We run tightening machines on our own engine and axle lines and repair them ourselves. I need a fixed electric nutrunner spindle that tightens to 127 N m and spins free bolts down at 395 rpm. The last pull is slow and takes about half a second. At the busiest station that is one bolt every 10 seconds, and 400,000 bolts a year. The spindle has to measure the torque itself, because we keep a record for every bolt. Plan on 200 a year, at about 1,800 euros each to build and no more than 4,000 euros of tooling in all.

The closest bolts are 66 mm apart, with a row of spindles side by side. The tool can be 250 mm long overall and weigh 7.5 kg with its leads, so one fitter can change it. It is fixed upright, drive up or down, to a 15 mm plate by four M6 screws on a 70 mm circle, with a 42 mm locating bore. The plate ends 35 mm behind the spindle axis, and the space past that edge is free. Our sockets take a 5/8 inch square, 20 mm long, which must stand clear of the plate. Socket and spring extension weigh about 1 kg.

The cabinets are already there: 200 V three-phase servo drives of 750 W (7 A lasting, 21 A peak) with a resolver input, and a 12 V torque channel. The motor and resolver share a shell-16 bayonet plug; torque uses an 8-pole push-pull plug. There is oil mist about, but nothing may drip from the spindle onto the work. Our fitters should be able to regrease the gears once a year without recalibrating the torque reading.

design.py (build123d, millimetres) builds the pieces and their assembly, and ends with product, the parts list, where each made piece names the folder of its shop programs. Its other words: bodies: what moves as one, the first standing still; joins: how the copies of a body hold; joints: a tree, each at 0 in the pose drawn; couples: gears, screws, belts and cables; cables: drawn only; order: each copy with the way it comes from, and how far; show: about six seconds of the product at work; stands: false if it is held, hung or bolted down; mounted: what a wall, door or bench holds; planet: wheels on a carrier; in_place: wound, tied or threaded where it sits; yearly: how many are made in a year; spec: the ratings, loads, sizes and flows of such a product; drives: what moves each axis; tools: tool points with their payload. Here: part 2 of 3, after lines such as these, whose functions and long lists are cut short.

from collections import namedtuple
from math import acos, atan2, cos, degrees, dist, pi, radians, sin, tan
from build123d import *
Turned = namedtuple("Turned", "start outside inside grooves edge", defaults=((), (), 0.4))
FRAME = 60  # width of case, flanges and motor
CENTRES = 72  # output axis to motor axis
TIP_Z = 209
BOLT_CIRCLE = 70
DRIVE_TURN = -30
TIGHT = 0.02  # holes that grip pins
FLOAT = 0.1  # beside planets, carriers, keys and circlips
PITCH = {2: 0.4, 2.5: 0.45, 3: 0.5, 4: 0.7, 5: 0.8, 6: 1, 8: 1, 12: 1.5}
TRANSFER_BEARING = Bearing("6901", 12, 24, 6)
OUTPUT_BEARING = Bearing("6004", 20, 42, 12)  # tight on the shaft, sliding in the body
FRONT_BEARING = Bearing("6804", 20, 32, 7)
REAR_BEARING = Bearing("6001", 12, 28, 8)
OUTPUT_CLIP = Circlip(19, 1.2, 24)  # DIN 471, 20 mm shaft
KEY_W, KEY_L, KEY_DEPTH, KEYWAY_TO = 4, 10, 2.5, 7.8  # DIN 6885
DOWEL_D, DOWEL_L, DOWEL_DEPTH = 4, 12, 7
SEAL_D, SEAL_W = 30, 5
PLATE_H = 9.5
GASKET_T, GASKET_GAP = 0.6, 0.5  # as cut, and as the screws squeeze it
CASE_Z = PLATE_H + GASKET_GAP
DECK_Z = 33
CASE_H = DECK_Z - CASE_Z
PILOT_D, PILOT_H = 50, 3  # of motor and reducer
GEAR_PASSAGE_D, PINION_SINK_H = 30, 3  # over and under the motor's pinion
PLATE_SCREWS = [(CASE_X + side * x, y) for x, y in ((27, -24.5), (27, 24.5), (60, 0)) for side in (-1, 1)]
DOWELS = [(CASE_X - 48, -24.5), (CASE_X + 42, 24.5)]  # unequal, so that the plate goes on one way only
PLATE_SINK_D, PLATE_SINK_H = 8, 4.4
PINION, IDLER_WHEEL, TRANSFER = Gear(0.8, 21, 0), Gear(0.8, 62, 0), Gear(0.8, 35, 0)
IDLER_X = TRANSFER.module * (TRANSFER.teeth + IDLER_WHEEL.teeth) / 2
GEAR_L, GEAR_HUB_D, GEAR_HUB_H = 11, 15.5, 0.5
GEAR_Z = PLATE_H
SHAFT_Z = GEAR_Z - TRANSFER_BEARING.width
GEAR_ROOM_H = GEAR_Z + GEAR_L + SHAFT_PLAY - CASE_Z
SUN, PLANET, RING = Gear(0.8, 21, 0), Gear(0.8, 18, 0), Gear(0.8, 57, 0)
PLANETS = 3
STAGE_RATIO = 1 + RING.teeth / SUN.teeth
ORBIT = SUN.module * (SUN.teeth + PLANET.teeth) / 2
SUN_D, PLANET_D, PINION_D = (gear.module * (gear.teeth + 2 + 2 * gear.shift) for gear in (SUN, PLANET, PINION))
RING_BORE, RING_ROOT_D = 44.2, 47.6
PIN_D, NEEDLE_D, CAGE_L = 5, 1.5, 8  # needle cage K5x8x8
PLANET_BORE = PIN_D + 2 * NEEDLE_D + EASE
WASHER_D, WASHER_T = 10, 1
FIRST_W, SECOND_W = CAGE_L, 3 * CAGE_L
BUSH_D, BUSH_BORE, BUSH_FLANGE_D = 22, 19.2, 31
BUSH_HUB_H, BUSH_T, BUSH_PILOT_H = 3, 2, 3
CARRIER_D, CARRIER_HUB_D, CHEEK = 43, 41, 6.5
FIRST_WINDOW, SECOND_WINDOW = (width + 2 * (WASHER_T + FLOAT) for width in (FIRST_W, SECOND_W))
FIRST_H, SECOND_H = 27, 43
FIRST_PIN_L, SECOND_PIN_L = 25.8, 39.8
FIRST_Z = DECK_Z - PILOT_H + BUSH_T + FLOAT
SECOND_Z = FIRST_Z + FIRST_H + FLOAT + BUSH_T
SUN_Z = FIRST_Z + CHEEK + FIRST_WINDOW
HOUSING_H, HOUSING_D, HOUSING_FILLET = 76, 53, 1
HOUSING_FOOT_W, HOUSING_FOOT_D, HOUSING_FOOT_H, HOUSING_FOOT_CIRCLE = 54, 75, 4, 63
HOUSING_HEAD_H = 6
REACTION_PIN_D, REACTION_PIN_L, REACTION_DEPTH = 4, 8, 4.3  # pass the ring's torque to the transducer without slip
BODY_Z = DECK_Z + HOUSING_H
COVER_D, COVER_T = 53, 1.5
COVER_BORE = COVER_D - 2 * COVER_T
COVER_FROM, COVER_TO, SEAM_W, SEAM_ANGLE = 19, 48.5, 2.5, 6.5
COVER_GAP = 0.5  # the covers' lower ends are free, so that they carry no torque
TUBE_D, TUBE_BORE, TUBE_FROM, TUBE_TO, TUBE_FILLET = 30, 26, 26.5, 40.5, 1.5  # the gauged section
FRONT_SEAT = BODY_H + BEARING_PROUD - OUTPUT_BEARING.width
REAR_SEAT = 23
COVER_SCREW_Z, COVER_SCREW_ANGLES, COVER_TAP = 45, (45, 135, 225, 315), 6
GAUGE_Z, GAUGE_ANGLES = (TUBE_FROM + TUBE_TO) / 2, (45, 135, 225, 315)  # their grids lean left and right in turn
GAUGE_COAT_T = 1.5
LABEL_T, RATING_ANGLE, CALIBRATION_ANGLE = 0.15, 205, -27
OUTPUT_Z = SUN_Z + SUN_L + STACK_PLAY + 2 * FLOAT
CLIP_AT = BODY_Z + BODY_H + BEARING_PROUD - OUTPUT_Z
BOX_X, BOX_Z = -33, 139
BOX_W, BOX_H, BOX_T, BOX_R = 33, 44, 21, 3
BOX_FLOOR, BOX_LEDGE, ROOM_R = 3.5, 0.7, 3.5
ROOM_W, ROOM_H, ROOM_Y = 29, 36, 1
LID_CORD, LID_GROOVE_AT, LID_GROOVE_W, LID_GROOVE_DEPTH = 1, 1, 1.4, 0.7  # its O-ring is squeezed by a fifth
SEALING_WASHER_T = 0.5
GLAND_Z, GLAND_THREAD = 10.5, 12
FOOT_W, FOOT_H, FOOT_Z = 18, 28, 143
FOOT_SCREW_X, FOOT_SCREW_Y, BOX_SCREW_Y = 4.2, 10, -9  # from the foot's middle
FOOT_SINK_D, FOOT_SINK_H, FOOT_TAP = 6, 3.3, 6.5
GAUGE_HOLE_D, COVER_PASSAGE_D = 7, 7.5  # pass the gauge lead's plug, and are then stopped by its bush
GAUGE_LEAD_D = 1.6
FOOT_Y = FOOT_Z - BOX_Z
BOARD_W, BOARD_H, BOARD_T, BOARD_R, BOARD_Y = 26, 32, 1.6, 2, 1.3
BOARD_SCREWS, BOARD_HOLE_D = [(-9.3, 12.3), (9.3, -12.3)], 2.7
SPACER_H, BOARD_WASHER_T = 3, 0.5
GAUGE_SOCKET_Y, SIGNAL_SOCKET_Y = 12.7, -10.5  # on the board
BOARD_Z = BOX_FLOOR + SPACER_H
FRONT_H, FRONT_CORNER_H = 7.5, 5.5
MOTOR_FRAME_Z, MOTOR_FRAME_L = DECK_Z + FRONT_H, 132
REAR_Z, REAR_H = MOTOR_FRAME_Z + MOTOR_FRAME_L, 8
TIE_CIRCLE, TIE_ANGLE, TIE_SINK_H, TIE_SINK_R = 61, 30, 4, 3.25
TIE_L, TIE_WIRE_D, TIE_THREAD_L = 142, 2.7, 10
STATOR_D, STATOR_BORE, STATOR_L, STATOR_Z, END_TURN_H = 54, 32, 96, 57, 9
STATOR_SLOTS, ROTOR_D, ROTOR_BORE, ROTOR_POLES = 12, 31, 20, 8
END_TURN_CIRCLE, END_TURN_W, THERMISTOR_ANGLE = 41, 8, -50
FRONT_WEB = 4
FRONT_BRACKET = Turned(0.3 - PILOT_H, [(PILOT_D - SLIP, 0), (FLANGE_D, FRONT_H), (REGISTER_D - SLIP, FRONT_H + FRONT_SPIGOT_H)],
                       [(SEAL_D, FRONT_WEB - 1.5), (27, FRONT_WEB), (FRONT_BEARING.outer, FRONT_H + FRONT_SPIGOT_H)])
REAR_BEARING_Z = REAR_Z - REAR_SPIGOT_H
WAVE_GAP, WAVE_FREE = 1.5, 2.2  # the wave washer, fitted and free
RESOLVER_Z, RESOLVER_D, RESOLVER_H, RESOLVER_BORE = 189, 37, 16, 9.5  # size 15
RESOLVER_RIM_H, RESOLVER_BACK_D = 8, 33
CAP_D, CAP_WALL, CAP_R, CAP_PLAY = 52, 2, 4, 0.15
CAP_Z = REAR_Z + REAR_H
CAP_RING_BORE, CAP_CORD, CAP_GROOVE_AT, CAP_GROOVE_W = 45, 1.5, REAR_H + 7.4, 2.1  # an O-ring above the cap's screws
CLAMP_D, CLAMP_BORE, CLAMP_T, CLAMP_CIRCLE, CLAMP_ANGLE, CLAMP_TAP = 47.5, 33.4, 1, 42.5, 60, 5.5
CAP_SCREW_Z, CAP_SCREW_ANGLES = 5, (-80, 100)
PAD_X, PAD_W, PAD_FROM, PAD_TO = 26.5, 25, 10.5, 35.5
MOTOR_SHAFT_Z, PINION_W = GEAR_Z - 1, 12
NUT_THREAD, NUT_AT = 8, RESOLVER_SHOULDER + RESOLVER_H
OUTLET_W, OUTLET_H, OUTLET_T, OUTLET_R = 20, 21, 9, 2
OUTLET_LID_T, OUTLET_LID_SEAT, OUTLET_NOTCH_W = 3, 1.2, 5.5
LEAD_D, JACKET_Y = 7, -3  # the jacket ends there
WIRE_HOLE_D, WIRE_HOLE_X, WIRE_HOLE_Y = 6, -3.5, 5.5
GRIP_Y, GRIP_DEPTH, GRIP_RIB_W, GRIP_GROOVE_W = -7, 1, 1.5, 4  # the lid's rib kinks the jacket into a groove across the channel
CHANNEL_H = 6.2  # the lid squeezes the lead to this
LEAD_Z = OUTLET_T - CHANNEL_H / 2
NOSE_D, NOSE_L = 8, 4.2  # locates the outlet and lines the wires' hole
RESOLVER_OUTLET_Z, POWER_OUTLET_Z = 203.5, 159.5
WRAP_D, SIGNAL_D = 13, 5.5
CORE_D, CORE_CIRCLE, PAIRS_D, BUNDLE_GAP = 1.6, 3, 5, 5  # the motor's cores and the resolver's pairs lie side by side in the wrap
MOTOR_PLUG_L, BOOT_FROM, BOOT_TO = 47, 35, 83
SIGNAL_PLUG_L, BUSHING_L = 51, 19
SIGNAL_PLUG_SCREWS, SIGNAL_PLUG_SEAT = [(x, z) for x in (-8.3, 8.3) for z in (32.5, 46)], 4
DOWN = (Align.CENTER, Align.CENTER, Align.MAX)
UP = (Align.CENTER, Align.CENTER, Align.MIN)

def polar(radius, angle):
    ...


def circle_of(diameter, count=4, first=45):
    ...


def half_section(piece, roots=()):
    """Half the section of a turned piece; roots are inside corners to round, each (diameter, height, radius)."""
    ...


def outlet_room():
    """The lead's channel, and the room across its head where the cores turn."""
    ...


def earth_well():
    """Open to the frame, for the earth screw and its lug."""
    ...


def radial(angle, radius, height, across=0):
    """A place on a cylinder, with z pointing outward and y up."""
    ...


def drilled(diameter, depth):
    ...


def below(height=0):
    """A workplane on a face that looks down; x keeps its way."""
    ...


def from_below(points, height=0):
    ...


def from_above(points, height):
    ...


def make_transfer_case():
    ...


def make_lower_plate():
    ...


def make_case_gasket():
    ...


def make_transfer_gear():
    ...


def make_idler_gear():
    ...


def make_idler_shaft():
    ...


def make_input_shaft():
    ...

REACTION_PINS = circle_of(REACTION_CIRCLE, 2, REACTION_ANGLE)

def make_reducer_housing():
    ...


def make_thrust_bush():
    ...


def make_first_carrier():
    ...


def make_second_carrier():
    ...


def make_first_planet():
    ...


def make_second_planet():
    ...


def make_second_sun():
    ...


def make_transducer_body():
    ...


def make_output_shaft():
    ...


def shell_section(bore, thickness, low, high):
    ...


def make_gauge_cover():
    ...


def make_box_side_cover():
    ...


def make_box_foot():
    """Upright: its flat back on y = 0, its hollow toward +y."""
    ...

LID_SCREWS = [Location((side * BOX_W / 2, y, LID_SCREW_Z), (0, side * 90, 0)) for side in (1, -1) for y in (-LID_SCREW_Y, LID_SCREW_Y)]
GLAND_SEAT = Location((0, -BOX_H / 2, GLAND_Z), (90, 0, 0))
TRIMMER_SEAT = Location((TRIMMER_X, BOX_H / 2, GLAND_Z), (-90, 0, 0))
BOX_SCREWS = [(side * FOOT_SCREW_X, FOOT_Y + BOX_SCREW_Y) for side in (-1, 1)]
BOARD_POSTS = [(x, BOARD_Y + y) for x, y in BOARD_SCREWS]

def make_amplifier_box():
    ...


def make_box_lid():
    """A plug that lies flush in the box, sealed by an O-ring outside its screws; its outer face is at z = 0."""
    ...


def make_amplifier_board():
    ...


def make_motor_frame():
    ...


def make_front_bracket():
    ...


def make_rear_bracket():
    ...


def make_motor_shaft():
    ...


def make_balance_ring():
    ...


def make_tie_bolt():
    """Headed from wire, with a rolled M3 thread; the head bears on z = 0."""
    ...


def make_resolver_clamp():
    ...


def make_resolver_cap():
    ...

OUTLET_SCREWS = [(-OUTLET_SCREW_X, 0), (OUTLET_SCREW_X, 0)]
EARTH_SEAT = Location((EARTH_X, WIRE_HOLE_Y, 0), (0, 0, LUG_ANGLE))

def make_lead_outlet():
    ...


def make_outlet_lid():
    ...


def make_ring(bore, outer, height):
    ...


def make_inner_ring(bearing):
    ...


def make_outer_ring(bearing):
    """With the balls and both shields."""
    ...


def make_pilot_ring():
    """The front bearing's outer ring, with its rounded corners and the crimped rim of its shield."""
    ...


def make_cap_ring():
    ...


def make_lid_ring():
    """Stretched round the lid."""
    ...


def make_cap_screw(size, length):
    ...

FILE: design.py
def make_pan_screw(size, length):
    head_d, head_h = {2: (4, 1.6), 2.5: (5, 2.1), 3: (5.6, 2.4)}[size]
    with BuildPart() as screw:
        Cylinder(head_d / 2, head_h, align=UP)
        fillet(screw.edges().sort_by(Axis.Z)[-1], 0.55 * head_h)
        Cylinder(size / 2, length, align=DOWN)
        chamfer(screw.edges().sort_by(Axis.Z)[0], 0.12 * size)
        with BuildSketch(Plane.XY.offset(head_h)):
            Rectangle(size, size / 4)
            Rectangle(size / 4, size)
        extrude(amount=-0.6 * head_h, mode=Mode.SUBTRACT)
    return screw.part


def make_button_screw(size, length):
    head_d, head_h, key = 1.88 * size, 0.55 * size, 0.6 * size
    with BuildPart() as screw:
        Cylinder(head_d / 2, head_h, align=UP)
        fillet(screw.edges().sort_by(Axis.Z)[-1], 0.8 * head_h)
        Cylinder(size / 2, length, align=DOWN)
        chamfer(screw.edges().sort_by(Axis.Z)[0], 0.12 * size)
        with BuildSketch(Plane.XY.offset(head_h)):
            RegularPolygon(key / 2, 6, major_radius=False)
        extrude(amount=-0.7 * head_h, mode=Mode.SUBTRACT)
    return screw.part


def make_resolver_nut():
    with BuildPart() as nut:
        with BuildSketch():
            RegularPolygon(13 / 2, 6, major_radius=False)
        extrude(amount=6.8)
        with Locations((0, 0, 6.8)):
            Cone(6.1, 5.2, 2.4, align=UP)
        Cylinder(NUT_THREAD / 2, 10, align=UP, mode=Mode.SUBTRACT)
    return nut.part


def make_pin(diameter, length):
    with BuildPart() as pin:
        revolve(half_section(Turned(0, [(diameter, length)])), Axis.Z)
    return pin.part


def make_spring_pin():
    """As it sits in its holes."""
    with BuildPart() as pin:
        revolve(half_section(Turned(0, [(REACTION_PIN_D + 2 * TIGHT, REACTION_PIN_L)], [(2.4, REACTION_PIN_L)], edge=0.3)), Axis.Z)
        Box(REACTION_PIN_D, 0.2, REACTION_PIN_L, align=(Align.MIN, Align.CENTER, Align.MIN), mode=Mode.SUBTRACT)
    return pin.part


def make_key():
    with BuildPart() as key:
        with BuildSketch(Plane.YZ):
            SlotOverall(KEY_L, KEY_W, rotation=90)
        extrude(amount=KEY_W)
    return key.part


def make_circlip(clip):
    lug = clip.groove / 2 + 2
    with BuildPart() as ring:
        with BuildSketch():
            with Locations((0, 0.4)):
                Circle(clip.outer / 2)
            with Locations((-2.6, -lug), (2.6, -lug)):
                Circle(1.7)
                Circle(0.8, mode=Mode.SUBTRACT)
            Circle(clip.groove / 2, mode=Mode.SUBTRACT)
            Rectangle(2.4, clip.outer, align=(Align.CENTER, Align.MAX), mode=Mode.SUBTRACT)
        extrude(amount=clip.thickness)
    return ring.part


def make_wave_washer():
    outer, bore, thickness, squeeze = REAR_BEARING.outer - 0.5, 23, 0.3, (WAVE_FREE - WAVE_GAP) / 2
    with BuildPart() as washer:
        with BuildSketch(Plane.XZ):
            with BuildLine():
                for lift in (0, thickness):
                    ThreePointArc((-outer / 2 - 0.1, lift - squeeze), (0, lift + WAVE_GAP + squeeze - thickness), (outer / 2 + 0.1, lift - squeeze))
                for x in (-outer / 2 - 0.1, outer / 2 + 0.1):
                    Line((x, -squeeze), (x, thickness - squeeze))
            make_face()
        extrude(amount=outer, both=True)
        Cylinder(outer / 2, outer, mode=Mode.INTERSECT)
        Cylinder(bore / 2, outer, mode=Mode.SUBTRACT)
    return washer.part


def make_shaft_seal():
    shaft, outer = FRONT_BEARING.bore / 2, SEAL_D / 2
    with BuildPart() as seal:
        with BuildSketch(Plane.XZ):
            Polygon((outer, 0), (outer, SEAL_W), (shaft + 0.8, SEAL_W), (shaft - 0.15, 1.5), (shaft + 0.6, 0.6), (shaft + 1.6, 0.6),
                    (shaft + 1.8, SEAL_W - 1.2), (outer - 1.2, SEAL_W - 1.2), (outer - 1.2, 0), align=None)
        revolve(axis=Axis.Z)
    return seal.part


def stator_slots():
    with BuildSketch() as slots:
        with PolarLocations(0, STATOR_SLOTS):
            Polygon((17.2, -2.3), (23.5, -3.9), (23.5, 3.9), (17.2, 2.3), align=None)
    return slots.sketch


def make_stator_core():
    with BuildPart() as core:
        add(make_ring(STATOR_BORE, STATOR_D, STATOR_L))
        extrude(stator_slots(), STATOR_L, mode=Mode.SUBTRACT)
        with PolarLocations(STATOR_BORE / 2, STATOR_SLOTS):
            Box(4, 1.5, STATOR_L, align=UP, mode=Mode.SUBTRACT)
    return core.part


def make_stator_winding():
    with BuildPart() as winding:
        extrude(stator_slots(), STATOR_L)
        with BuildSketch(Plane.XZ):
            with Locations([(END_TURN_CIRCLE / 2, z) for z in (-END_TURN_H / 2, STATOR_L + END_TURN_H / 2)]):
                RectangleRounded(END_TURN_W, END_TURN_H, 2)
        revolve(axis=Axis.Z)
    return winding.part


def make_thermistor():
    with BuildPart() as thermistor:
        with BuildSketch():
            SlotOverall(7, 3, rotation=90)
        extrude(amount=2)
    return thermistor.part


def make_rotor():
    with BuildPart() as rotor:
        add(make_ring(ROTOR_BORE, ROTOR_D, STATOR_L))
        with PolarLocations(ROTOR_D / 2, ROTOR_POLES):
            Box(5, 1.5, STATOR_L, align=UP, mode=Mode.SUBTRACT)
    return rotor.part


def make_resolver_stator():
    with BuildPart() as stator:
        revolve(half_section(Turned(0, [(RESOLVER_D - 0.02, RESOLVER_RIM_H), (RESOLVER_BACK_D, RESOLVER_H)], [(21, RESOLVER_H)], edge=0.3)), Axis.Z)
    return stator.part


def make_patch(bore, thickness, height, angle):
    """A label, gauge or terminal strip that lies on a cylinder, centred on +x."""
    with BuildPart() as patch:
        revolve(Rot(Z=-angle / 2) * shell_section(bore, thickness, -height / 2, height / 2), Axis.Z, angle)
    return patch.part


def make_strain_gauge():
    return make_patch(TUBE_D, 0.2, 7, 24)


def make_gauge_terminal():
    return make_patch(TUBE_D, 0.6, 7, 20)


def make_sealant():
    """The white silicone in the covers' seams, beside the foot and round the screw heads."""
    bead, low, high = 0.2, COVER_FROM - SEAM_W, COVER_TO + SEAM_W
    with BuildPart() as sealant:
        with Locations([radial(angle, COVER_D / 2, COVER_SCREW_Z) for angle in COVER_SCREW_ANGLES]):
            Cylinder(3.8, 2)
            Cylinder(2.4, 2, mode=Mode.SUBTRACT)
        for angle in (180 - 26, 180 + 20):
            revolve(Rot(Z=angle) * shell_section(COVER_D - 2, 2, low, high), Axis.Z, 6)
        revolve(shell_section(COVER_D, bead, low, high), Axis.Z, mode=Mode.INTERSECT)
        revolve(shell_section(COVER_D - 2, 2, COVER_TO, high), Axis.Z, mode=Mode.SUBTRACT)
        revolve(shell_section(COVER_D - 2, 2, low, COVER_FROM), Axis.Z, mode=Mode.SUBTRACT)
        revolve(shell_section(COVER_BORE - 2 * COVER_GAP, COVER_T + COVER_GAP + 2 * bead, low, COVER_FROM), Axis.Z)
        revolve(shell_section(COVER_BORE, COVER_T + 2 * bead, COVER_TO, high), Axis.Z)
        for angle in (90, 270):
            revolve(Rot(Z=angle - SEAM_ANGLE / 2) * shell_section(COVER_BORE + 2 * bead, COVER_T, COVER_FROM, COVER_TO), Axis.Z, SEAM_ANGLE)
    return sealant.part


def make_gauge_coat():
    """Covers the gauges, their wires and the terminal strip."""
    with BuildPart() as coat:
        revolve(shell_section(TUBE_D, GAUGE_COAT_T, TUBE_FROM + TUBE_FILLET, TUBE_TO - TUBE_FILLET), Axis.Z)
        for patch, angles in ((make_strain_gauge(), GAUGE_ANGLES), (make_gauge_terminal(), [180])):
            with Locations([Location((0, 0, GAUGE_Z), (0, 0, angle)) for angle in angles]):
                add(patch, mode=Mode.SUBTRACT)
    return coat.part


def make_potting():
    """Fills an outlet round the cores, the earth lug and the end of the jacket, and beds the outlet and its lid."""
    with BuildPart() as potting:
        extrude(Pos(Z=OUTLET_T - CHANNEL_H) * outlet_room(), CHANNEL_H)
        extrude(earth_well(), OUTLET_T)
        with Locations((WIRE_HOLE_X, WIRE_HOLE_Y, -NOSE_L)):
            Cylinder(WIRE_HOLE_D / 2, OUTLET_T, align=UP)
        split(bisect_by=Plane.XZ.offset(-GRIP_Y - GRIP_GROOVE_W / 2), keep=Keep.BOTTOM)
        with Locations(Location((0, JACKET_Y, LEAD_Z), (-90, 0, 0))):
            drilled(LEAD_D - FLOAT, LEAD_D)
        with Locations(EARTH_SEAT):
            Cylinder(3.1, 3.7, align=UP, mode=Mode.SUBTRACT)
            Box(8.2, 3.2, 3.4, align=(Align.MIN, Align.CENTER, Align.MIN), mode=Mode.SUBTRACT)
    return potting.part


GLAND_NUT_L, GLAND_L, GLAND_BEND = 16, 48, 2.5


def gland_axis(z):
    return Vector(0, -GLAND_BEND * ((z - GLAND_NUT_L) / (GLAND_L - GLAND_NUT_L)) ** 2, z)


def make_gland():
    turns, steps, bore = 6, 72, SIGNAL_D + 0.1
    coil = [gland_axis(GLAND_NUT_L - 1.5 + (GLAND_L - GLAND_NUT_L) * k / steps) + Vector(polar(4.9 - 0.7 * k / steps, 360 * turns * k / steps)) for k in range(steps + 1)]
    with BuildPart() as gland:
        with BuildLine() as path:
            Spline(coil)
        with BuildSketch(Plane(coil[0], z_dir=path.line % 0)):
            Circle(1.4)
        sweep(path=path.line, is_frenet=True)
        with Locations(gland_axis(GLAND_L - 1.5)):
            Cylinder(5.9, 4)
            Cylinder(bore / 2 + 0.8, 4, mode=Mode.SUBTRACT)
        Cylinder(GLAND_THREAD / 2, 5, align=DOWN)
        Cylinder(6.8, GLAND_NUT_L + 0.5, align=UP)
        for low, height in ((0, 2.5), (3.5, 8.5)):
            with BuildSketch(Plane.XY.offset(low)):
                RegularPolygon(7.5, 6, major_radius=False)
            extrude(amount=height)
        Cylinder(bore / 2, 2 * GLAND_NUT_L + 2, mode=Mode.SUBTRACT)
    return gland.part


def make_motor_plug():
    """Bayonet shell with flange, knurled back shell and saddle clamp; the mating face is at z = 0."""
    shell = Turned(0, [(23.5, 10.5), (32, 13), (25.5, 15), (24, 16), (25, 23), (27, 30.5), (24, 32), (25.5, BOOT_FROM)], [(20, 9), (1, BOOT_FROM)], edge=0.3)
    with BuildPart() as plug:
        revolve(half_section(shell), Axis.Z)
        Box(28.5, 40, 2 * BOOT_FROM, rotation=(0, 0, 25), mode=Mode.INTERSECT)
        with Locations((0, 0, 27)), PolarLocations(13.7, 24):
            Box(1.8, 1.4, 8, mode=Mode.SUBTRACT)
        with Locations([radial(angle, 11, 4) for angle in (20, 140, 260)]):
            Cylinder(1.1, 2, align=UP)
        with Locations((0, 0, 9)), Locations(circle_of(13, 10, 0) + circle_of(5, 3, 0)):
            Cylinder(0.6, 6, align=DOWN)
        with BuildSketch(Plane.XY.offset(MOTOR_PLUG_L - 7)):
            Circle(11)
            RectangleRounded(6, 28.5, 1)
            Circle(9.5, mode=Mode.SUBTRACT)
        extrude(amount=7)
        with Locations((0, 11.3, BOOT_FROM - 1), (0, -11.3, BOOT_FROM - 1)):
            Box(4, 3, 8, align=UP)
        with Locations([Location((3, y, MOTOR_PLUG_L - 3.5), (0, 90, 0)) for y in (-12.3, 12.3)]):
            Cylinder(1.5, 15, align=DOWN)
            Cylinder(2.6, 2.2, align=UP)
    return plug.part


def make_boot():
    """Grips the wrap all the way to the saddle clamp."""
    bore = WRAP_D / 2 - FLOAT
    with BuildPart() as boot:
        with BuildSketch(Plane.XZ):
            Polygon((bore, BOOT_FROM), (9.5, BOOT_FROM), (9.5, MOTOR_PLUG_L + 1), (bore + 0.7, BOOT_TO), (bore, BOOT_TO), align=None)
        revolve(axis=Axis.Z)
    return boot.part


def make_signal_plug():
    """Push-pull shell with a split hood; the mating face is at z = 0 and the hood's screws face +y."""
    hood_d, hood_from, seam = 24, 23.5, 0.4
    shell = Turned(0, [(17, 11), (16, 11.8), (17, 15), (15, 19), (21, hood_from + 2)], [(14, 9), (1, hood_from + 2)], edge=0.4)
    with BuildPart() as plug:
        with Locations((0, 0, hood_from)):
            Cylinder(hood_d / 2, SIGNAL_PLUG_L - hood_from, align=UP)
        fillet(plug.edges().sort_by(Axis.Z)[0], 1.2)
        fillet(plug.edges().sort_by(Axis.Z)[-1], 2.5)
        with PolarLocations(hood_d / 2, 2):
            Box(2 * seam, seam, SIGNAL_PLUG_L, align=UP, mode=Mode.SUBTRACT)
        with Locations((0, 0, SIGNAL_PLUG_L)):
            drilled(10.5, 8)
            drilled(1, SIGNAL_PLUG_L)
        revolve(half_section(shell), Axis.Z)
        with PolarLocations(8, 3, 30):
            Box(3, 2, 7, mode=Mode.SUBTRACT)
        with Locations((0, 0, 9)), Locations(circle_of(8, 8, 0)):
            Cylinder(0.5, 5, align=DOWN)
        with Locations([radial(90, SIGNAL_PLUG_SEAT, z, x) for x, z in SIGNAL_PLUG_SCREWS]):
            Cylinder(2.6, 12, align=UP, mode=Mode.SUBTRACT)
            drilled(2, 9.5)
    return plug.part


def make_cable_tie(spread):
    """Round the wrap, and a second lead if spread is more than 0; the lock is on +x."""
    with BuildPart() as tie:
        with BuildSketch():
            SlotCenterToCenter(spread + 0.5, WRAP_D + 2)
            with Locations((spread / 2 + WRAP_D / 2 + 2, 0)):
                RectangleRounded(4, 4.5, 0.8)
            SlotCenterToCenter(spread + 0.5, WRAP_D, mode=Mode.SUBTRACT)
        extrude(amount=1.5, both=True)
    return tie.part


def make_fork_terminal():
    """The wire enters at z = 0."""
    with BuildPart() as terminal:
        revolve(half_section(Turned(0, [(5.5, 6), (4.2, 11.5)], [(2.6, 6), (1, 11.5)], edge=0.5)), Axis.Z)
        with BuildSketch(Plane.XZ):
            with Locations((0, 14.5)):
                RectangleRounded(4, 8, 0.8)
            with Locations((0, 18)):
                SlotOverall(8, 1.6, rotation=90, mode=Mode.SUBTRACT)
        extrude(amount=0.4, both=True)
    return terminal.part


def make_board_socket(poles, depth, height):
    """A 1 mm pitch socket with its keyed plug in it."""
    with BuildPart() as socket:
        Box(poles + 2, depth, height, align=UP)
        with Locations((0, 0, height)), GridLocations(1, 1, poles, 1):
            Box(0.5, depth / 2, 0.6, mode=Mode.SUBTRACT)
    return socket.part


def make_lead_bush():
    """A slit rubber stopper that is closed round the lead and pushed home; its flange lies on z = 0, and the board keeps it in."""
    tip, flange = BOX_X + COVER_BORE / 2 - BOX_FLOOR - 0.5, SPACER_H - 3 * FLOAT
    with BuildPart() as bush:
        revolve(half_section(Turned(tip, [(GAUGE_HOLE_D + 3 * FLOAT, 0), (9.5, flange)], [(GAUGE_LEAD_D - FLOAT, flange)], edge=0.4)), Axis.Z)
    return bush.part


def make_lock_washer():
    with BuildPart() as washer:
        add(make_ring(3.2, 6, 0.4))
        with PolarLocations(3, 8):
            Box(1.2, 0.8, 1, mode=Mode.SUBTRACT)
    return washer.part


def make_earth_lug():
    with BuildPart() as lug:
        with BuildSketch():
            Circle(3)
            Rectangle(7.5, 3, align=(Align.MIN, Align.CENTER))
            Circle(1.6, mode=Mode.SUBTRACT)
        extrude(amount=0.8)
        with Locations(Location((5.8, 0, 1.5), (0, 90, 0))):
            Cylinder(1.4, 4)
    return lug.part


# ---------------------------------------------------------------- Places

MOTOR = Pos(CENTRES, 0)
IDLER = Location((IDLER_X, 0, 0), (0, 0, 180 / IDLER_WHEEL.teeth))
TRANSDUCER = Pos(Z=BODY_Z)
BOX = Location(Plane((BOX_X, 0, BOX_Z), x_dir=(0, -1, 0), z_dir=(-1, 0, 0)))
BOARD_TOP = BOX * Pos(0, BOARD_Y, BOARD_Z + BOARD_T)
OUTLETS = [MOTOR * radial(0, PAD_X, RESOLVER_OUTLET_Z), MOTOR * radial(0, FRAME / 2, POWER_OUTLET_Z)]
PLANET_AXES = [Rot(Z=360 * k / PLANETS) * Pos(ORBIT, 0) for k in range(PLANETS)]
FIRST_PLANET_Z, SECOND_PLANET_Z = (z + CHEEK + FLOAT + WASHER_T for z in (FIRST_Z, SECOND_Z))
EARTH = OUTLETS[1] * EARTH_SEAT
THERMISTOR = MOTOR * Rot(Z=THERMISTOR_ANGLE) * Pos(END_TURN_CIRCLE / 2, 0, STATOR_Z + STATOR_L + END_TURN_H)
LID = BOX * Pos(0, ROOM_Y, BOX_T)
MOTOR_PLUG = Location(Plane((-91, -45, 26.5), x_dir=(57, 58, 0), z_dir=(58, -57, -19.5)))
SIGNAL_PLUG = Location((-127, -88, 12), (0, 0, -17)) * Rot(0, 90, 0) * Rot(0, 0, 163)
UPPER_TIE = Location(Plane((113, 0, 129), x_dir=(1, 0, 0.25), z_dir=(-0.25, 0, 1)))
LOWER_TIE = Location(Plane((-30.5, -106.5, 7.5), x_dir=(-0.5, -0.87, 0), z_dir=(0.87, -0.5, 0)))
PIGTAIL = Location((114, -15.5, 177.5), (180, 0, 0))

if __name__ == "__main__":
    key, dowel, spring_pin, bush = make_key(), make_pin(DOWEL_D, DOWEL_L), make_spring_pin(), make_thrust_bush()
    first_planet, second_planet = make_first_planet(), make_second_planet()
    first_pin, second_pin = make_pin(PIN_D, FIRST_PIN_L), make_pin(PIN_D, SECOND_PIN_L)
    cage, washer = make_ring(PLANET_BORE - 2 * NEEDLE_D, PLANET_BORE, CAGE_L - 2 * FLOAT), make_ring(PIN_D + FLOAT, WASHER_D, WASHER_T)
    transfer_inner, transfer_outer = make_inner_ring(TRANSFER_BEARING), make_outer_ring(TRANSFER_BEARING)
    outlet, outlet_lid, potting, gauge = make_lead_outlet(), make_outlet_lid(), make_potting(), make_strain_gauge()
    spacer, board_washer, sealing_washer = make_ring(BOARD_HOLE_D, 5, SPACER_H), make_ring(BOARD_HOLE_D, 6, BOARD_WASHER_T), make_ring(3.2, 7, SEALING_WASHER_T)
    plate_screw, housing_screw, flange_screw = make_cap_screw(4, 14), make_cap_screw(4, 10), make_cap_screw(5, 14)
    tie_bolt, foot_screw, clamp_screw, cover_screw = make_tie_bolt(), make_cap_screw(3, 10), make_cap_screw(2.5, 6), make_button_screw(2.5, 6)
    long_pan, short_pan, stub_pan = make_pan_screw(3, 8), make_pan_screw(3, 5), make_pan_screw(3, 4)
    outlet_screw, board_screw, plug_screw = make_pan_screw(2.5, 14), make_pan_screw(2.5, 8), make_pan_screw(2, 8)
    shafts = [Location(), IDLER]
    transfer_seats = [shaft * Pos(Z=z) for shaft in shafts for z in (SHAFT_Z, GEAR_Z + GEAR_L)]
    cage_levels = [FIRST_PLANET_Z, *(SECOND_PLANET_Z + k * CAGE_L for k in range(SECOND_W // CAGE_L))]
    washer_levels = [z + CHEEK + rise for z, window in ((FIRST_Z, FIRST_WINDOW), (SECOND_Z, SECOND_WINDOW)) for rise in (0, window - WASHER_T)]

    assembly = Compound(children=[
        Location((0, 0, CASE_Z)) * make_transfer_case(),  # Transfer case-1
        Location((0, 0, 0)) * make_lower_plate(),  # Lower plate-1
        Location((0, 0, PLATE_H + (GASKET_GAP - GASKET_T) / 2)) * make_case_gasket(),  # Case gasket-1
        *[place * dowel for place in from_above(DOWELS, CASE_Z + DOWEL_DEPTH - DOWEL_L)],  # Dowel
        *[place * plate_screw for place in from_below(PLATE_SCREWS, PLATE_SINK_H)],  # Plate screw
        Location((0, 0, GEAR_Z)) * make_transfer_gear(),  # Transfer gear-1
        IDLER * Pos(Z=GEAR_Z) * make_idler_gear(),  # Idler gear-1
        *[shaft * Pos(TRANSFER_BEARING.bore / 2 - KEY_DEPTH, 0, GEAR_Z + GEAR_L / 2) * key for shaft in shafts],  # Key
        *[place * transfer_inner for place in transfer_seats],  # Transfer bearing inner
        *[place * transfer_outer for place in transfer_seats],  # Transfer bearing outer
        IDLER * Pos(Z=SHAFT_Z) * make_idler_shaft(),  # Idler shaft-1
        Location((0, 0, SHAFT_Z)) * make_input_shaft(),  # Input shaft-1
        MOTOR * Pos(Z=CASE_Z + GEAR_ROOM_H) * make_ring(PINION_D + 1, GEAR_PASSAGE_D, CASE_H - GEAR_ROOM_H - PILOT_H - 2 * FLOAT),  # Transfer grease-1
        Location((0, 0, DECK_Z)) * make_reducer_housing(),  # Reducer housing-1
        *[place * housing_screw for place in from_above(circle_of(HOUSING_FOOT_CIRCLE), DECK_Z + HOUSING_FOOT_H)],  # Housing screw
        Location((0, 0, 58), (0, 0, RATING_ANGLE)) * make_patch(HOUSING_D, LABEL_T, 31, 76),  # Rating label-1
        *[place * bush for place in (Pos(Z=DECK_Z - PILOT_H), below(SECOND_Z))],  # Thrust bush
        Location((0, 0, FIRST_Z)) * make_first_carrier(),  # First carrier-1
        Location((0, 0, SUN_Z)) * make_second_sun(),  # Second sun-1
        Location((0, 0, SECOND_Z)) * make_second_carrier(),  # Second carrier-1
        *[axis * Location((0, 0, FIRST_PLANET_Z), (0, 0, 180 / PLANET.teeth)) * first_planet for axis in PLANET_AXES],  # First planet
        *[axis * Location((0, 0, SECOND_PLANET_Z), (0, 0, 180 / PLANET.teeth)) * second_planet for axis in PLANET_AXES],  # Second planet
        *[axis * Pos(Z=FIRST_Z + (FIRST_H - FIRST_PIN_L) / 2) * first_pin for axis in PLANET_AXES],  # First pin
        *[axis * Pos(Z=SECOND_Z) * second_pin for axis in PLANET_AXES],  # Second pin
        *[axis * Pos(Z=z + FLOAT) * cage for z in cage_levels for axis in PLANET_AXES],  # Needle cage
        *[axis * Pos(Z=z) * washer for z in washer_levels for axis in PLANET_AXES],  # Thrust washer
        Location((0, 0, SECOND_Z - BUSH_T)) * make_ring(BUSH_FLANGE_D + 1, RING_BORE, BUSH_T - FLOAT),  # Reducer grease-1
        *[place * spring_pin for place in from_above(REACTION_PINS, BODY_Z - REACTION_PIN_L / 2)],  # Reaction pin
        TRANSDUCER * make_transducer_body(),  # Transducer body-1
        *[place * flange_screw for place in from_below(circle_of(BOLT_CIRCLE), BODY_Z - HOUSING_HEAD_H)],  # Transducer screw
        Location((0, 0, OUTPUT_Z), (0, 0, DRIVE_TURN)) * make_output_shaft(),  # Output shaft-1
        TRANSDUCER * Pos(Z=REAR_SEAT - OUTPUT_BEARING.width) * make_inner_ring(OUTPUT_BEARING),  # Sealed bearing inner-1
        TRANSDUCER * Pos(Z=REAR_SEAT - OUTPUT_BEARING.width) * make_outer_ring(OUTPUT_BEARING),  # Sealed bearing outer-1
        TRANSDUCER * Pos(Z=FRONT_SEAT) * make_inner_ring(OUTPUT_BEARING),  # Output bearing inner-1
        TRANSDUCER * Pos(Z=FRONT_SEAT) * make_pilot_ring(),  # Output bearing outer-1
        Location((0, 0, OUTPUT_Z + CLIP_AT)) * make_circlip(OUTPUT_CLIP),  # Output circlip-1
        *[TRANSDUCER * Location((0, 0, GAUGE_Z), (0, 0, angle)) * gauge for angle in GAUGE_ANGLES],  # Strain gauge
        TRANSDUCER * Location((0, 0, GAUGE_Z), (0, 0, 180)) * make_gauge_terminal(),  # Gauge terminal-1
        TRANSDUCER * make_gauge_coat(),  # Gauge coat-1
        TRANSDUCER * Pos(Z=COVER_FROM) * make_gauge_cover(),  # Gauge cover-1
        TRANSDUCER * Location((0, 0, COVER_FROM), (0, 0, 180)) * make_box_side_cover(),  # Box side cover-1
        *[TRANSDUCER * radial(angle, COVER_D / 2, COVER_SCREW_Z) * cover_screw for angle in COVER_SCREW_ANGLES],  # Cover screw
        TRANSDUCER * make_sealant(),  # Sealant-1
        TRANSDUCER * Location((0, 0, 30.5), (0, 0, CALIBRATION_ANGLE)) * make_patch(COVER_D, LABEL_T, 21, 72),  # Calibration label-1
        Location((BOX_X, 0, FOOT_Z), (0, 0, -90)) * make_box_foot(),  # Box foot-1
        *[BOX * place * foot_screw for place in from_above([(x, FOOT_Y + FOOT_SCREW_Y) for x, _ in BOX_SCREWS], -FOOT_SINK_H)],  # Foot screw
        BOX * make_amplifier_box(),  # Amplifier box-1
        *[BOX * place * long_pan for place in from_above(BOX_SCREWS, BOX_FLOOR)],  # Box screw
        BOX * Pos(0, FOOT_Y, BOX_FLOOR) * make_lead_bush(),  # Lead bush-1
        *[BOX * place * spacer for place in from_above(BOARD_POSTS, BOX_FLOOR)],  # Board spacer
        BOX * Pos(0, BOARD_Y, BOARD_Z) * make_amplifier_board(),  # Amplifier board-1
        BOARD_TOP * Pos(Y=GAUGE_SOCKET_Y) * make_board_socket(4, 2.9, 4.3),  # Gauge socket-1
        BOARD_TOP * Pos(Y=SIGNAL_SOCKET_Y) * make_board_socket(8, 4.3, 3),  # Signal socket-1
        *[BOX * place * board_washer for place in from_above(BOARD_POSTS, BOARD_Z + BOARD_T)],  # Board washer
        *[BOX * place * board_screw for place in from_above(BOARD_POSTS, BOARD_Z + BOARD_T + BOARD_WASHER_T)],  # Board screw
        LID * make_box_lid(),  # Box lid-1
        LID * Pos(Z=-LID_GROOVE_AT - LID_GROOVE_W / 2) * make_lid_ring(),  # Lid seal-1
        *[BOX * place * sealing_washer for place in [*LID_SCREWS, TRIMMER_SEAT]],  # Sealing washer
        *[BOX * place * Pos(Z=SEALING_WASHER_T) * long_pan for place in LID_SCREWS],  # Lid screw
        BOX * TRIMMER_SEAT * Pos(Z=SEALING_WASHER_T) * stub_pan,  # Trimmer plug-1

        BOX * GLAND_SEAT * make_gland(),  # Spiral gland-1
        MOTOR * Pos(Z=DECK_Z) * make_front_bracket(),  # Front bracket-1
        *[MOTOR * place * flange_screw for place in from_above(circle_of(BOLT_CIRCLE), DECK_Z + FRONT_CORNER_H)],  # Motor screw
        MOTOR * Pos(Z=DECK_Z + FRONT_BRACKET.inside[0][1] - SEAL_W) * make_shaft_seal(),  # Shaft seal-1
        MOTOR * Pos(Z=DECK_Z + FRONT_WEB) * make_inner_ring(FRONT_BEARING),  # Front bearing inner-1
        MOTOR * Pos(Z=DECK_Z + FRONT_WEB) * make_outer_ring(FRONT_BEARING),  # Front bearing outer-1
        MOTOR * Pos(Z=REAR_BEARING_Z) * make_inner_ring(REAR_BEARING),  # Rear bearing inner-1
        MOTOR * Pos(Z=REAR_BEARING_Z) * make_outer_ring(REAR_BEARING),  # Rear bearing outer-1
        MOTOR * Pos(Z=REAR_BEARING_Z + REAR_BEARING.width) * make_wave_washer(),  # Wave washer-1
        MOTOR * Location((0, 0, MOTOR_SHAFT_Z), (0, 0, 180)) * make_motor_shaft(),  # Motor shaft-1
        MOTOR * Pos(Z=STATOR_Z) * make_rotor(),  # Rotor-1
        MOTOR * Pos(Z=STATOR_Z + STATOR_L) * make_balance_ring(),  # Balance ring-1
        MOTOR * Pos(Z=STATOR_Z) * make_stator_core(),  # Stator core-1
        MOTOR * Pos(Z=STATOR_Z) * make_stator_winding(),  # Stator winding-1
        THERMISTOR * make_thermistor(),  # Thermistor-1
        MOTOR * Pos(Z=MOTOR_FRAME_Z) * make_motor_frame(),  # Motor frame-1
        MOTOR * Pos(Z=REAR_Z) * make_rear_bracket(),  # Rear bracket-1
        *[MOTOR * place * tie_bolt for place in from_above(circle_of(TIE_CIRCLE, first=TIE_ANGLE), CAP_Z - TIE_SINK_H)],  # Tie bolt
        EARTH * make_lock_washer(),  # Lock washer-1
        EARTH * Pos(Z=0.4) * make_earth_lug(),  # Earth lug-1
        EARTH * Pos(Z=1.2) * short_pan,  # Earth screw-1
        MOTOR * Pos(Z=RESOLVER_Z) * make_ring(RESOLVER_BORE, 20.4, RESOLVER_H),  # Resolver rotor-1
        MOTOR * Pos(Z=RESOLVER_Z) * make_resolver_stator(),  # Resolver stator-1
        MOTOR * Pos(Z=RESOLVER_Z + RESOLVER_H) * make_resolver_nut(),  # Resolver nut-1
        MOTOR * Pos(Z=RESOLVER_Z + RESOLVER_RIM_H) * make_resolver_clamp(),  # Resolver clamp-1
        *[MOTOR * place * clamp_screw for place in from_above(circle_of(CLAMP_CIRCLE, 3, CLAMP_ANGLE), RESOLVER_Z + RESOLVER_RIM_H + CLAMP_T)],  # Clamp screw
        MOTOR * Pos(Z=REAR_Z + CAP_GROOVE_AT + CAP_GROOVE_W / 2) * make_cap_ring(),  # Cap seal-1
        MOTOR * Pos(Z=CAP_Z) * make_resolver_cap(),  # Resolver cap-1
        *[MOTOR * radial(angle, CAP_D / 2, CAP_Z + CAP_SCREW_Z) * long_pan for angle in CAP_SCREW_ANGLES],  # Cap screw
        *[place * outlet for place in OUTLETS],  # Lead outlet
        *[place * potting for place in OUTLETS],  # Outlet potting
        *[place * Pos(Z=OUTLET_T) * outlet_lid for place in OUTLETS],  # Outlet lid
        *[place * screw * outlet_screw for place in OUTLETS for screw in from_above(OUTLET_SCREWS, OUTLET_T + OUTLET_LID_SEAT)],  # Outlet screw
        MOTOR_PLUG * make_motor_plug(),  # Motor plug-1
        MOTOR_PLUG * make_boot(),  # Motor plug boot-1
        SIGNAL_PLUG * make_signal_plug(),  # Signal plug-1
        SIGNAL_PLUG * Pos(Z=SIGNAL_PLUG_L - 8) * make_ring(SIGNAL_D, 10.5, BUSHING_L + 8),  # Signal plug bushing-1
        *[SIGNAL_PLUG * radial(90, SIGNAL_PLUG_SEAT, z, x) * plug_screw for x, z in SIGNAL_PLUG_SCREWS],  # Plug screw
        UPPER_TIE * Rot(Z=-45) * make_cable_tie(0),  # Upper cable tie-1
        LOWER_TIE * Rot(Z=180) * make_cable_tie(SIGNAL_D),  # Lower cable tie-1
        PIGTAIL * make_fork_terminal(),  # Fork terminal-1
    ])


# ---------------------------------------------------------------- Product


def copies(name, *numbers):
    return [f"{name}-{n}" for n in numbers]


def all_of(name, count):
    return copies(name, *range(1, count + 1))


def made(name, material, finish, **more):
    return {name: {"folder": name.lower().replace(" ", "_"), "material": material, "finish": finish, **more}}


def bought(name, what, **more):
    return {name: {"bought": what, **more}}


def ball_bearing(name, bearing):
    return {f"{name} {ring}": {"bought": f"BEARING {bearing.name}"} for ring in ("inner", "outer")}


def rings(name, n=1):
    return [f"{name} inner-{n}", f"{name} outer-{n}"]


def put(what, way=None, travel=20):
    step = {"put": [what] if isinstance(what, str) else what}
    return {**step, "from": list(way), "travel": travel} if way else step


def at(place, *point):
    return tuple((place * Pos(*point)).position)


def way(place, *direction):
    return tuple(Vector(at(place, *direction)) - place.position)


def lead(diameter, finish, *points):
    """A cable through points; each is a place, or a place and its direction."""
    places = [p[0] if len(p) == 2 else p for p in points]
    ways = [Vector(p[1]) if len(p) == 2 else (Vector(places[min(k + 1, len(places) - 1)]) - Vector(places[max(k - 1, 0)])) for k, p in enumerate(points)]
    return {"d": diameter, "finish": finish, "through": [["frame", list(p), list(w.normalized())] for p, w in zip(places, ways)]}


def along(place, point, direction=(0, 0, 1)):
    return at(place, *point), way(place, *direction)


def into_jacket(outlet, across, higher):
    return along(outlet, (across, JACKET_Y, LEAD_Z + higher), FRONT)


def through_outlet(outlet, across=0, higher=0):
    """A wire's way from inside the motor into the jacket of its lead."""
    hole = [along(outlet, (WIRE_HOLE_X + across, WIRE_HOLE_Y + higher, z)) for z in (-NOSE_L - 0.5, 0)]
    return [*hole, along(outlet, (WIRE_HOLE_X / 2 + across, WIRE_HOLE_Y / 2 + higher / 2, LEAD_Z - 0.6 + higher), (0.5, -1, 0.3)), into_jacket(outlet, across, higher)]


def in_wrap(x, y):
    """A way along the wrap into the plug, at this place in its section."""
    axis, side, points = lead(WRAP_D, None, *HARNESS)["through"], Vector(way(UPPER_TIE, *RIGHT)), []
    for _, place, heading in axis:
        heading = Vector(heading)
        side = (side - heading * side.dot(heading)).normalized()
        points.append((tuple(Vector(place) + side * x + side.cross(heading) * y), tuple(heading)))
    return points


def to_plug(across, higher):
    """A motor core's way down its jacket and on through the wrap."""
    return [along(OUTLETS[1], (across, -OUTLET_H / 2, LEAD_Z + higher), FRONT), along(POWER_END, (higher, across, 0), BELOW), *in_wrap(higher - BUNDLE_GAP / 2, across)]


def planet_set(stage, k):
    """A planet with its needle cages."""
    cages = [k] if stage == "First" else [k + PLANETS * n for n in range(1, SECOND_W // CAGE_L + 1)]
    return [f"{stage} planet-{k}", *copies("Needle cage", *cages)]


def stage_steps(stage):
    """Each planet is stacked with its cages and both washers on a dummy pin as long as the stack, and slid into its window.
    The pins are then pressed in, and push the dummies out at the far side."""
    steps = []
    for k, axis in enumerate(PLANET_AXES, 1):
        planet, *cages = planet_set(stage, k)
        lower, upper = copies("Thrust washer", *(k + PLANETS * n for n in ((0, 1) if stage == "First" else (2, 3))))
        steps += [{"group": planet.lower(), "steps": [put(lower), put(planet, ABOVE), *(put(cage, ABOVE, 30) for cage in cages), put(upper, ABOVE)]},
                  put("@" + planet.lower(), way(axis, 1, 0, 0))]
    return steps + [put(all_of(f"{stage} pin", PLANETS), BELOW, 45)]


def poured(*names):
    return {"put": list(names), "in_place": "poured"}


def between_flanges(name, lift):
    """Four screws that come in from the side, between the housing's flanges, and then go into their holes.
    The foot's are driven straight through the head flange; the head's by a ball-ended driver that leans 7 degrees past the case."""
    return [{"put": [f"{name}-{n}"], "path": [[0, 0, lift], [x, y, 0]]} for n, (x, y) in enumerate(circle_of(FRAME), 1)]


def hinge(name, on="frame", place=(0, 0, 0)):
    return {"name": name, "type": "hinge", "on": on, "moves": name, "at": list(place), "axis": [0, 0, 1]}


ABOVE, BELOW, LEFT, RIGHT, FRONT, BACK = (0, 0, 1), (0, 0, -1), (-1, 0, 0), (1, 0, 0), (0, -1, 0), (0, 1, 0)
ALUMINIUM, GEAR_STEEL, ALLOY_STEEL = "aluminium 6061-T6", "case-hardening steel 16MnCr5", "alloy steel 42CrMo4"
BRIGHT, BLACK, BLACKENED = "#eceeea anodised aluminium", "#171e2e anodised aluminium", "#182236 blackened steel"
SERVO = "frameless AC servo motor 54 x 96, 8 poles, 200 V 3-phase 750 W, 7 A and 2.4 N m to 3000 rpm, 21 A and 7.2 N m peak, 9100 rpm at most"
SEALED_BEARING = "ball bearing 6004 2RS, 20x42x12, with contact seals"
GREASE = "adhesive lithium-complex EP gear grease NLGI 1, PAO base"
RESOLVER = "brushless resolver size 15, 7 V 10 kHz"
MOTOR_CONNECTOR = "bayonet power plug, shell 16, with clamp and boot, 600 V, 4 contacts of 23 A and 9 of 5 A"
SIGNAL_CONNECTOR = "round push-pull plug, 8 poles, 30 V 2 A, with split hood and bushing"
K = range(1, PLANETS + 1)

HARNESS = [along(UPPER_TIE, (0, 0, 0), BELOW), (120, -3, 113.5), (129.5, -8, 95), (138, -15, 77), (144.5, -25, 58.5), (147.5, -38, 40), (147, -54, 25.5),
           (143.5, -75, 15), (135.5, -101, 13), (120, -117, 9), (99, -126, 7), (71, -131, 6.5), (39, -132, 6.5), (12, -127, 6.5), (-12, -117, 7),
           *(along(MOTOR_PLUG, (0, 0, z), BELOW) for z in (BOOT_TO, BOOT_FROM))]
POWER_END, RESOLVER_END = (UPPER_TIE * Pos(side * LEAD_D / 2, 0, 6) for side in (-1, 1))  # both jackets end just above the wrap
EARTH_CORE, *PHASE_CORES, THERMISTOR_CORE = circle_of(CORE_CIRCLE, 5, 0)
RESOLVER_BEND = [along(OUTLETS[0], (0, -OUTLET_H / 2, LEAD_Z), FRONT), ((110.5, 1, 180.5), (0.6, 0.1, -0.8)), ((117.7, 3, 161), BELOW),
                 (at(RESOLVER_END, 0, 0, 0), BELOW)]
GAUGE_R = TUBE_D / 2 + 0.6

product = {
    "name": "U-type torque-controlled nutrunner spindle",
    "yearly": 200,
    "pieces": {
        **made("Transfer case", ALUMINIUM, BRIGHT),
        **made("Lower plate", ALUMINIUM, BRIGHT),
        **made("Case gasket", "card", "grey card"),  # oil-proof fibre sheet
        **made("Transfer gear", GEAR_STEEL, "steel"),
        **made("Idler gear", GEAR_STEEL, "steel"),
        **made("Idler shaft", GEAR_STEEL, "steel"),
        **made("Input shaft", GEAR_STEEL, "steel"),
        **made("Reducer housing", ALLOY_STEEL, BLACKENED),
        **made("Thrust bush", "phosphor bronze", "bronze"),
        **made("First carrier", ALLOY_STEEL, "steel"),
        **made("Second carrier", ALLOY_STEEL, "steel"),
        **made("First planet", GEAR_STEEL, "steel"),
        **made("Second planet", GEAR_STEEL, "steel"),
        **made("Second sun", GEAR_STEEL, "steel"),
        **made("Transducer body", ALLOY_STEEL, BLACKENED),  # the ground mounting face is bright
        **made("Output shaft", ALLOY_STEEL, BLACKENED),
        **made("Gauge cover", "aluminium 5052-H32", BLACK),
        **made("Box side cover", "aluminium 5052-H32", BLACK),
        **made("Box foot", ALUMINIUM, BLACK),
        **made("Amplifier box", ALUMINIUM, "#34333b anodised aluminium"),
        **made("Box lid", ALUMINIUM, "#34333b anodised aluminium"),
        **made("Amplifier board", "FR4", "green"),
        **made("Front bracket", ALUMINIUM, BLACK,
               threads=[{"male": False, "d": 3, "pitch": PITCH[3], "from": [x, y, FRONT_H], "to": [x, y, 0]} for x, y in circle_of(TIE_CIRCLE, first=TIE_ANGLE)]),
        **made("Motor frame", "aluminium 6063-T6", BLACK),
        **made("Rear bracket", ALUMINIUM, BLACK),
        **made("Motor shaft", GEAR_STEEL, "steel"),
        **made("Balance ring", "brass C360", "brass"),
        **made("Tie bolt", "bolt steel 23MnB4", BLACKENED, threads=[{"male": True, "d": 3, "pitch": PITCH[3], "from": [0, 0, TIE_THREAD_L - TIE_L], "to": [0, 0, -TIE_L]}]),
        **made("Resolver clamp", "stainless steel 304", "stainless steel"),
        **made("Resolver cap", ALUMINIUM, BLACK),
        **made("Lead outlet", "PA6-GF30", "#1c2233 plastic"),
        **made("Outlet lid", "PA6-GF30", "#1c2233 plastic"),
        **ball_bearing("Transfer bearing", TRANSFER_BEARING),
        **ball_bearing("Output bearing", OUTPUT_BEARING),
        **bought("Sealed bearing inner", SEALED_BEARING, material="steel", finish="steel", grams=22),  # keeps the reducer's oil off the work
        **bought("Sealed bearing outer", SEALED_BEARING, material="steel", finish="steel", grams=47),
        **ball_bearing("Front bearing", FRONT_BEARING),
        **ball_bearing("Rear bearing", REAR_BEARING),
        **bought("Dowel", f"ISO2338 {DOWEL_D}x{DOWEL_L}"),
        # Socket head screws are class 12.9; all screws but the earth screw and the trimmer plug go in with medium thread locker
        **bought("Plate screw", "ISO4762 M4x14", finish=BLACKENED),
        **bought("Housing screw", "ISO4762 M4x10", finish=BLACKENED),
        **bought("Transducer screw", "ISO4762 M5x14", finish=BLACKENED),
        **bought("Motor screw", "ISO4762 M5x14", finish=BLACKENED),
        **bought("Foot screw", "ISO4762 M3x10"),
        **bought("Clamp screw", "ISO4762 M2.5x6"),
        **bought("Cover screw", "ISO7380 M2.5x6", finish=BLACKENED),
        **bought("Box screw", "ISO7045 M3x8"),
        **bought("Cap screw", "ISO7045 M3x8", finish=BLACKENED),
        **bought("Lid screw", "ISO7045 M3x8", finish=BLACKENED),
        **bought("Earth screw", "ISO7045 M3x5"),
        **bought("Trimmer plug", "ISO7045 M3x4", finish=BLACKENED),
        **bought("Outlet screw", "ISO7045 M2.5x14"),
        **bought("Board screw", "ISO7045 M2.5x8"),
        **bought("Board washer", "ISO7089 M2.5"),
        **bought("Sealing washer", "NYLON M3", finish="black plastic"),
        **bought("Cap seal", f"ORING {CAP_RING_BORE}x{CAP_CORD}", material="rubber NBR"),
        **bought("Lid seal", "O-ring 37x1 NBR", material="rubber NBR", finish="black rubber", grams=0.1),
        **bought("Plug screw", "ISO7045 M2x8"),
        **bought("Resolver nut", "ISO10511 M8x1"),  # self-locking
        **bought("Key", "parallel key DIN 6885 A 4x4x10", material="steel", finish="steel", grams=1.2),
        **bought("First pin", "needle roller DIN 5402 5x25.8, 60 HRC, sorted 0 to -2 um", material="steel", finish="steel", grams=4),
        **bought("Second pin", "needle roller DIN 5402 5x39.8, 60 HRC, sorted 0 to -2 um", material="steel", finish="steel", grams=6.1),
        **bought("Reaction pin", "slotted spring pin ISO 8752 4x8", material="spring steel", finish=BLACKENED, grams=0.5),
        **bought("Needle cage", "needle roller bearing cage K5x8x8", material="steel", finish="steel", grams=0.7),
        **bought("Thrust washer", "hardened shim washer DIN 988 5x10x1", material="steel", finish="steel", grams=0.5),
        # Brushed into teeth, needles and bushes, and renewed yearly or after 500,000 cycles: the plate comes off, and with the reducer lifted
        # off the case both stages slide out below, so the transducer stays on. Only the surplus is drawn
        **bought("Reducer grease", GREASE + ", 12 g", material="grease", finish="#b98a3a plastic", grams=12),
        **bought("Transfer grease", GREASE + ", 8 g", material="grease", finish="#b98a3a plastic", grams=8),
        **bought("Output circlip", "circlip DIN 471 20x1.2", material="spring steel", finish=BLACKENED, grams=1.3, flexible=True),
        **bought("Wave washer", "bearing preload wave washer 23x27.5x0.3", material="spring steel", finish="steel", grams=0.4, flexible=True),
        **bought("Shaft seal", "radial shaft seal 20x30x5 FKM", material="rubber FKM", finish="black rubber", grams=4),
        **bought("Stator core", SERVO, material="steel", finish="steel", grams=770),
        **bought("Stator winding", SERVO, material="copper", finish="copper", grams=350),
        **bought("Rotor", SERVO, material="steel", finish="dark grey paint", grams=310),
        **bought("Thermistor", "PTC motor thermistor DIN 44081, 120 C, in a polyester sleeve, with leads", material="PET", finish="white plastic", grams=0.1),
        **bought("Resolver stator", RESOLVER, material="steel", finish="steel", grams=55),
        **bought("Resolver rotor", RESOLVER, material="steel", finish="steel", grams=25),
        **bought("Earth lug", "ring terminal M3 for 1 mm2", material="copper", finish="tin", grams=0.5),
        **bought("Strain gauge", "foil strain gauge 350 ohm, 45 degree grid", material="polyimide", finish="#d98a1e plastic", grams=0.02),
        **bought("Gauge terminal", "bondable solder terminal strip, 4 pads", material="polyimide", finish="copper", grams=0.05),
        **bought("Sealant", "white RTV silicone sealant", material="silicone", finish="#f6f4ec plastic", grams=3),
        **bought("Gauge coat", "non-corrosive RTV silicone coating for strain gauges", material="silicone", finish="#f6f4ec plastic", grams=2),
        **bought("Outlet potting", "non-slump RTV silicone potting compound", material="silicone", finish="black rubber", grams=1),
        **bought("Rating label", "blank self-adhesive polyester label 35 x 31", material="PET", finish="white plastic", grams=0.2),
        **bought("Calibration label", "blank self-adhesive polyester label 33 x 21", material="PET", finish="#d5dde6 plastic", grams=0.1),
        **bought("Gauge socket", "JST SH connector, 4 poles, top entry, with plug", material="PA6", finish="#e8e2d0 plastic", grams=0.1),
        **bought("Signal socket", "JST SH connector, 8 poles, side entry, with plug", material="PA6", finish="#e8e2d0 plastic", grams=0.2),
        **bought("Lead bush", "slit silicone cable grommet 1.5x7x12, flanged", material="silicone", finish="white plastic", grams=0.8),
        **bought("Lock washer", "toothed lock washer DIN 6797 A 3.2", material="spring steel", finish="zinc steel", grams=0.05),  # under the earth lug, on a bare spot of the frame
        **bought("Board spacer", "nylon spacer 2.7x5x3", material="PA6", finish="white plastic", grams=0.05),
        **bought("Spiral gland", "cable gland M12x1.5, short thread, with spiral bend guard", material="PA6", finish="#181c26 plastic", grams=6,
                 threads=[{"male": True, "d": GLAND_THREAD, "pitch": PITCH[GLAND_THREAD], "from": [0, 0, 0], "to": [0, 0, -5]}]),
        **bought("Motor plug", MOTOR_CONNECTOR, material="aluminium", finish="#94784a paint", grams=55),
        **bought("Motor plug boot", MOTOR_CONNECTOR, material="rubber", finish="#222a3c plastic", grams=8),
        **bought("Signal plug", SIGNAL_CONNECTOR, material="aluminium", finish="#5f7055 paint", grams=45,
                 threads=[{"male": False, "d": 2, "pitch": PITCH[2], "from": [x, SIGNAL_PLUG_SEAT, z], "to": [x, SIGNAL_PLUG_SEAT - 9.5, z]} for x, z in SIGNAL_PLUG_SCREWS]),
        **bought("Signal plug bushing", SIGNAL_CONNECTOR, material="rubber", finish="#222a3c plastic", grams=2),
        **bought("Upper cable tie", "nylon cable tie 3 x 80", material="PA6", finish="black plastic", grams=0.3, flexible=True),
        **bought("Lower cable tie", "nylon cable tie 3 x 100", material="PA6", finish="black plastic", grams=0.4, flexible=True),
        **bought("Fork terminal", "insulated crimp fork terminal for 1 mm2", material="copper", finish="#e01840 plastic", grams=0.7),  # crimped on its wire; the fork is bare
    },
    "bodies": {
        "frame": [],
        "output": ["Output shaft-1", "Output circlip-1", "Second carrier-1", "Thrust bush-2", "Sealed bearing inner-1", "Output bearing inner-1",
                   *all_of("Second pin", PLANETS), *copies("Thrust washer", *range(2 * PLANETS + 1, 4 * PLANETS + 1))],
        "first carrier": ["First carrier-1", "Second sun-1", *all_of("First pin", PLANETS), *all_of("Thrust washer", 2 * PLANETS)],
        **{f"{stage.lower()} planet {k}": planet_set(stage, k) for stage in ("First", "Second") for k in K},
        "input": ["Input shaft-1", "Transfer gear-1", "Key-1", *copies("Transfer bearing inner", 1, 2)],
        "idler": ["Idler shaft-1", "Idler gear-1", "Key-2", *copies("Transfer bearing inner", 3, 4)],
        "rotor": ["Motor shaft-1", "Rotor-1", "Balance ring-1", "Front bearing inner-1", "Rear bearing inner-1", "Resolver rotor-1", "Resolver nut-1"],
    },
    "joins": [
        *([dowel, "Transfer case-1", "press"] for dowel in all_of("Dowel", 2)),
        # The gears are a k5 transition fit between shoulders, and their keys carry the torque
        ["Transfer gear-1", "Input shaft-1", "press"],
        ["Idler gear-1", "Idler shaft-1", "press"],
        *([f"Transfer bearing inner-{n}", shaft, "press"] for n, shaft in enumerate(("Input shaft-1", "Input shaft-1", "Idler shaft-1", "Idler shaft-1"), 1)),
        *([f"{stage} pin-{k}", f"{stage} carrier-1", "press"] for stage in ("First", "Second") for k in K),
        *([pin, "Reducer housing-1", "press"] for pin in all_of("Reaction pin", 2)),
        ["Thrust bush-1", "Transfer case-1", "press"],
        ["Thrust bush-2", "Second carrier-1", "press"],
        ["Sealed bearing inner-1", "Output shaft-1", "press"],
        ["Output bearing inner-1", "Output shaft-1", "press"],
        ["Front bearing inner-1", "Motor shaft-1", "press"],
        ["Rear bearing inner-1", "Motor shaft-1", "press"],
        ["Shaft seal-1", "Front bracket-1", "press"],
        ["Stator core-1", "Motor frame-1", "press"],  # shrunk: the frame goes on at 170 C, with no force
        ["Rotor-1", "Motor shaft-1", "glue"],
        ["Balance ring-1", "Motor shaft-1", "glue"],
        ["Thermistor-1", "Stator winding-1", "glue"],
        ["Gauge socket-1", "Amplifier board-1", "solder"],
        ["Signal socket-1", "Amplifier board-1", "solder"],
        *([patch, "Transducer body-1", "glue"] for patch in [*all_of("Strain gauge", 4), "Gauge terminal-1", "Gauge coat-1", "Sealant-1"]),
        ["Rating label-1", "Reducer housing-1", "glue"],
        ["Calibration label-1", "Gauge cover-1", "glue"],
    ],
    "joints": [
        hinge("output", place=(0, 0, BODY_Z + FRONT_SEAT)),
        hinge("first carrier", place=(0, 0, FIRST_Z)),
        *(hinge(f"second planet {k}", "output", at(axis, 0, 0, SECOND_PLANET_Z)) for k, axis in enumerate(PLANET_AXES, 1)),
        *(hinge(f"first planet {k}", "first carrier", at(axis, 0, 0, FIRST_PLANET_Z)) for k, axis in enumerate(PLANET_AXES, 1)),
        hinge("input", place=(0, 0, GEAR_Z)),
        hinge("idler", place=(IDLER_X, 0, GEAR_Z)),
        hinge("rotor", place=(CENTRES, 0, STATOR_Z)),
    ],
    "couples": [
        *({"follows": f"second planet {k}", "drive": "output", "ratio": -RING.teeth / PLANET.teeth, "planet": True,
           "between": [f"Second planet-{k}", "Reducer housing-1"]} for k in K),
        {"follows": "first carrier", "drive": "output", "ratio": STAGE_RATIO, "planet": True, "between": ["Second sun-1", "Second planet-1"]},
        *({"follows": f"first planet {k}", "drive": "first carrier", "ratio": -RING.teeth / PLANET.teeth, "planet": True,
           "between": [f"First planet-{k}", "Reducer housing-1"]} for k in K),
        {"follows": "input", "drive": "first carrier", "ratio": STAGE_RATIO, "planet": True, "between": ["Input shaft-1", "First planet-1"]},
        {"follows": "idler", "drive": "input", "ratio": -TRANSFER.teeth / IDLER_WHEEL.teeth, "between": ["Idler gear-1", "Transfer gear-1"]},
        {"follows": "rotor", "drive": "idler", "ratio": -IDLER_WHEEL.teeth / PINION.teeth, "between": ["Motor shaft-1", "Idler gear-1"]},
    ],
    # Through 22.99:1 at 87%, the motor's 2.4 and 7.2 N m give 48 and 144 N m, and 45 and 134 with warm magnets. Bolts are tightened
    # under 130 rpm; the 395 rpm (9,080 at the motor) are for running them down. The controller allows 60% duty.
    "drives": [{"joint": "output", "by": ["Stator core-1", "Rotor-1"], "rated": 41, "peak": 127.4, "speed": 395 * 6, "brake": False}],
    "tools": [{"on": "Output shaft-1", "at": [0, 0, TIP_Z], "payload_kg": 1}],  # a socket on its spring extension
    "stands": False,
    "mounted": ["Transducer body-1"],  # bolted to the machine by its flange alone, so that all the reaction passes the gauges
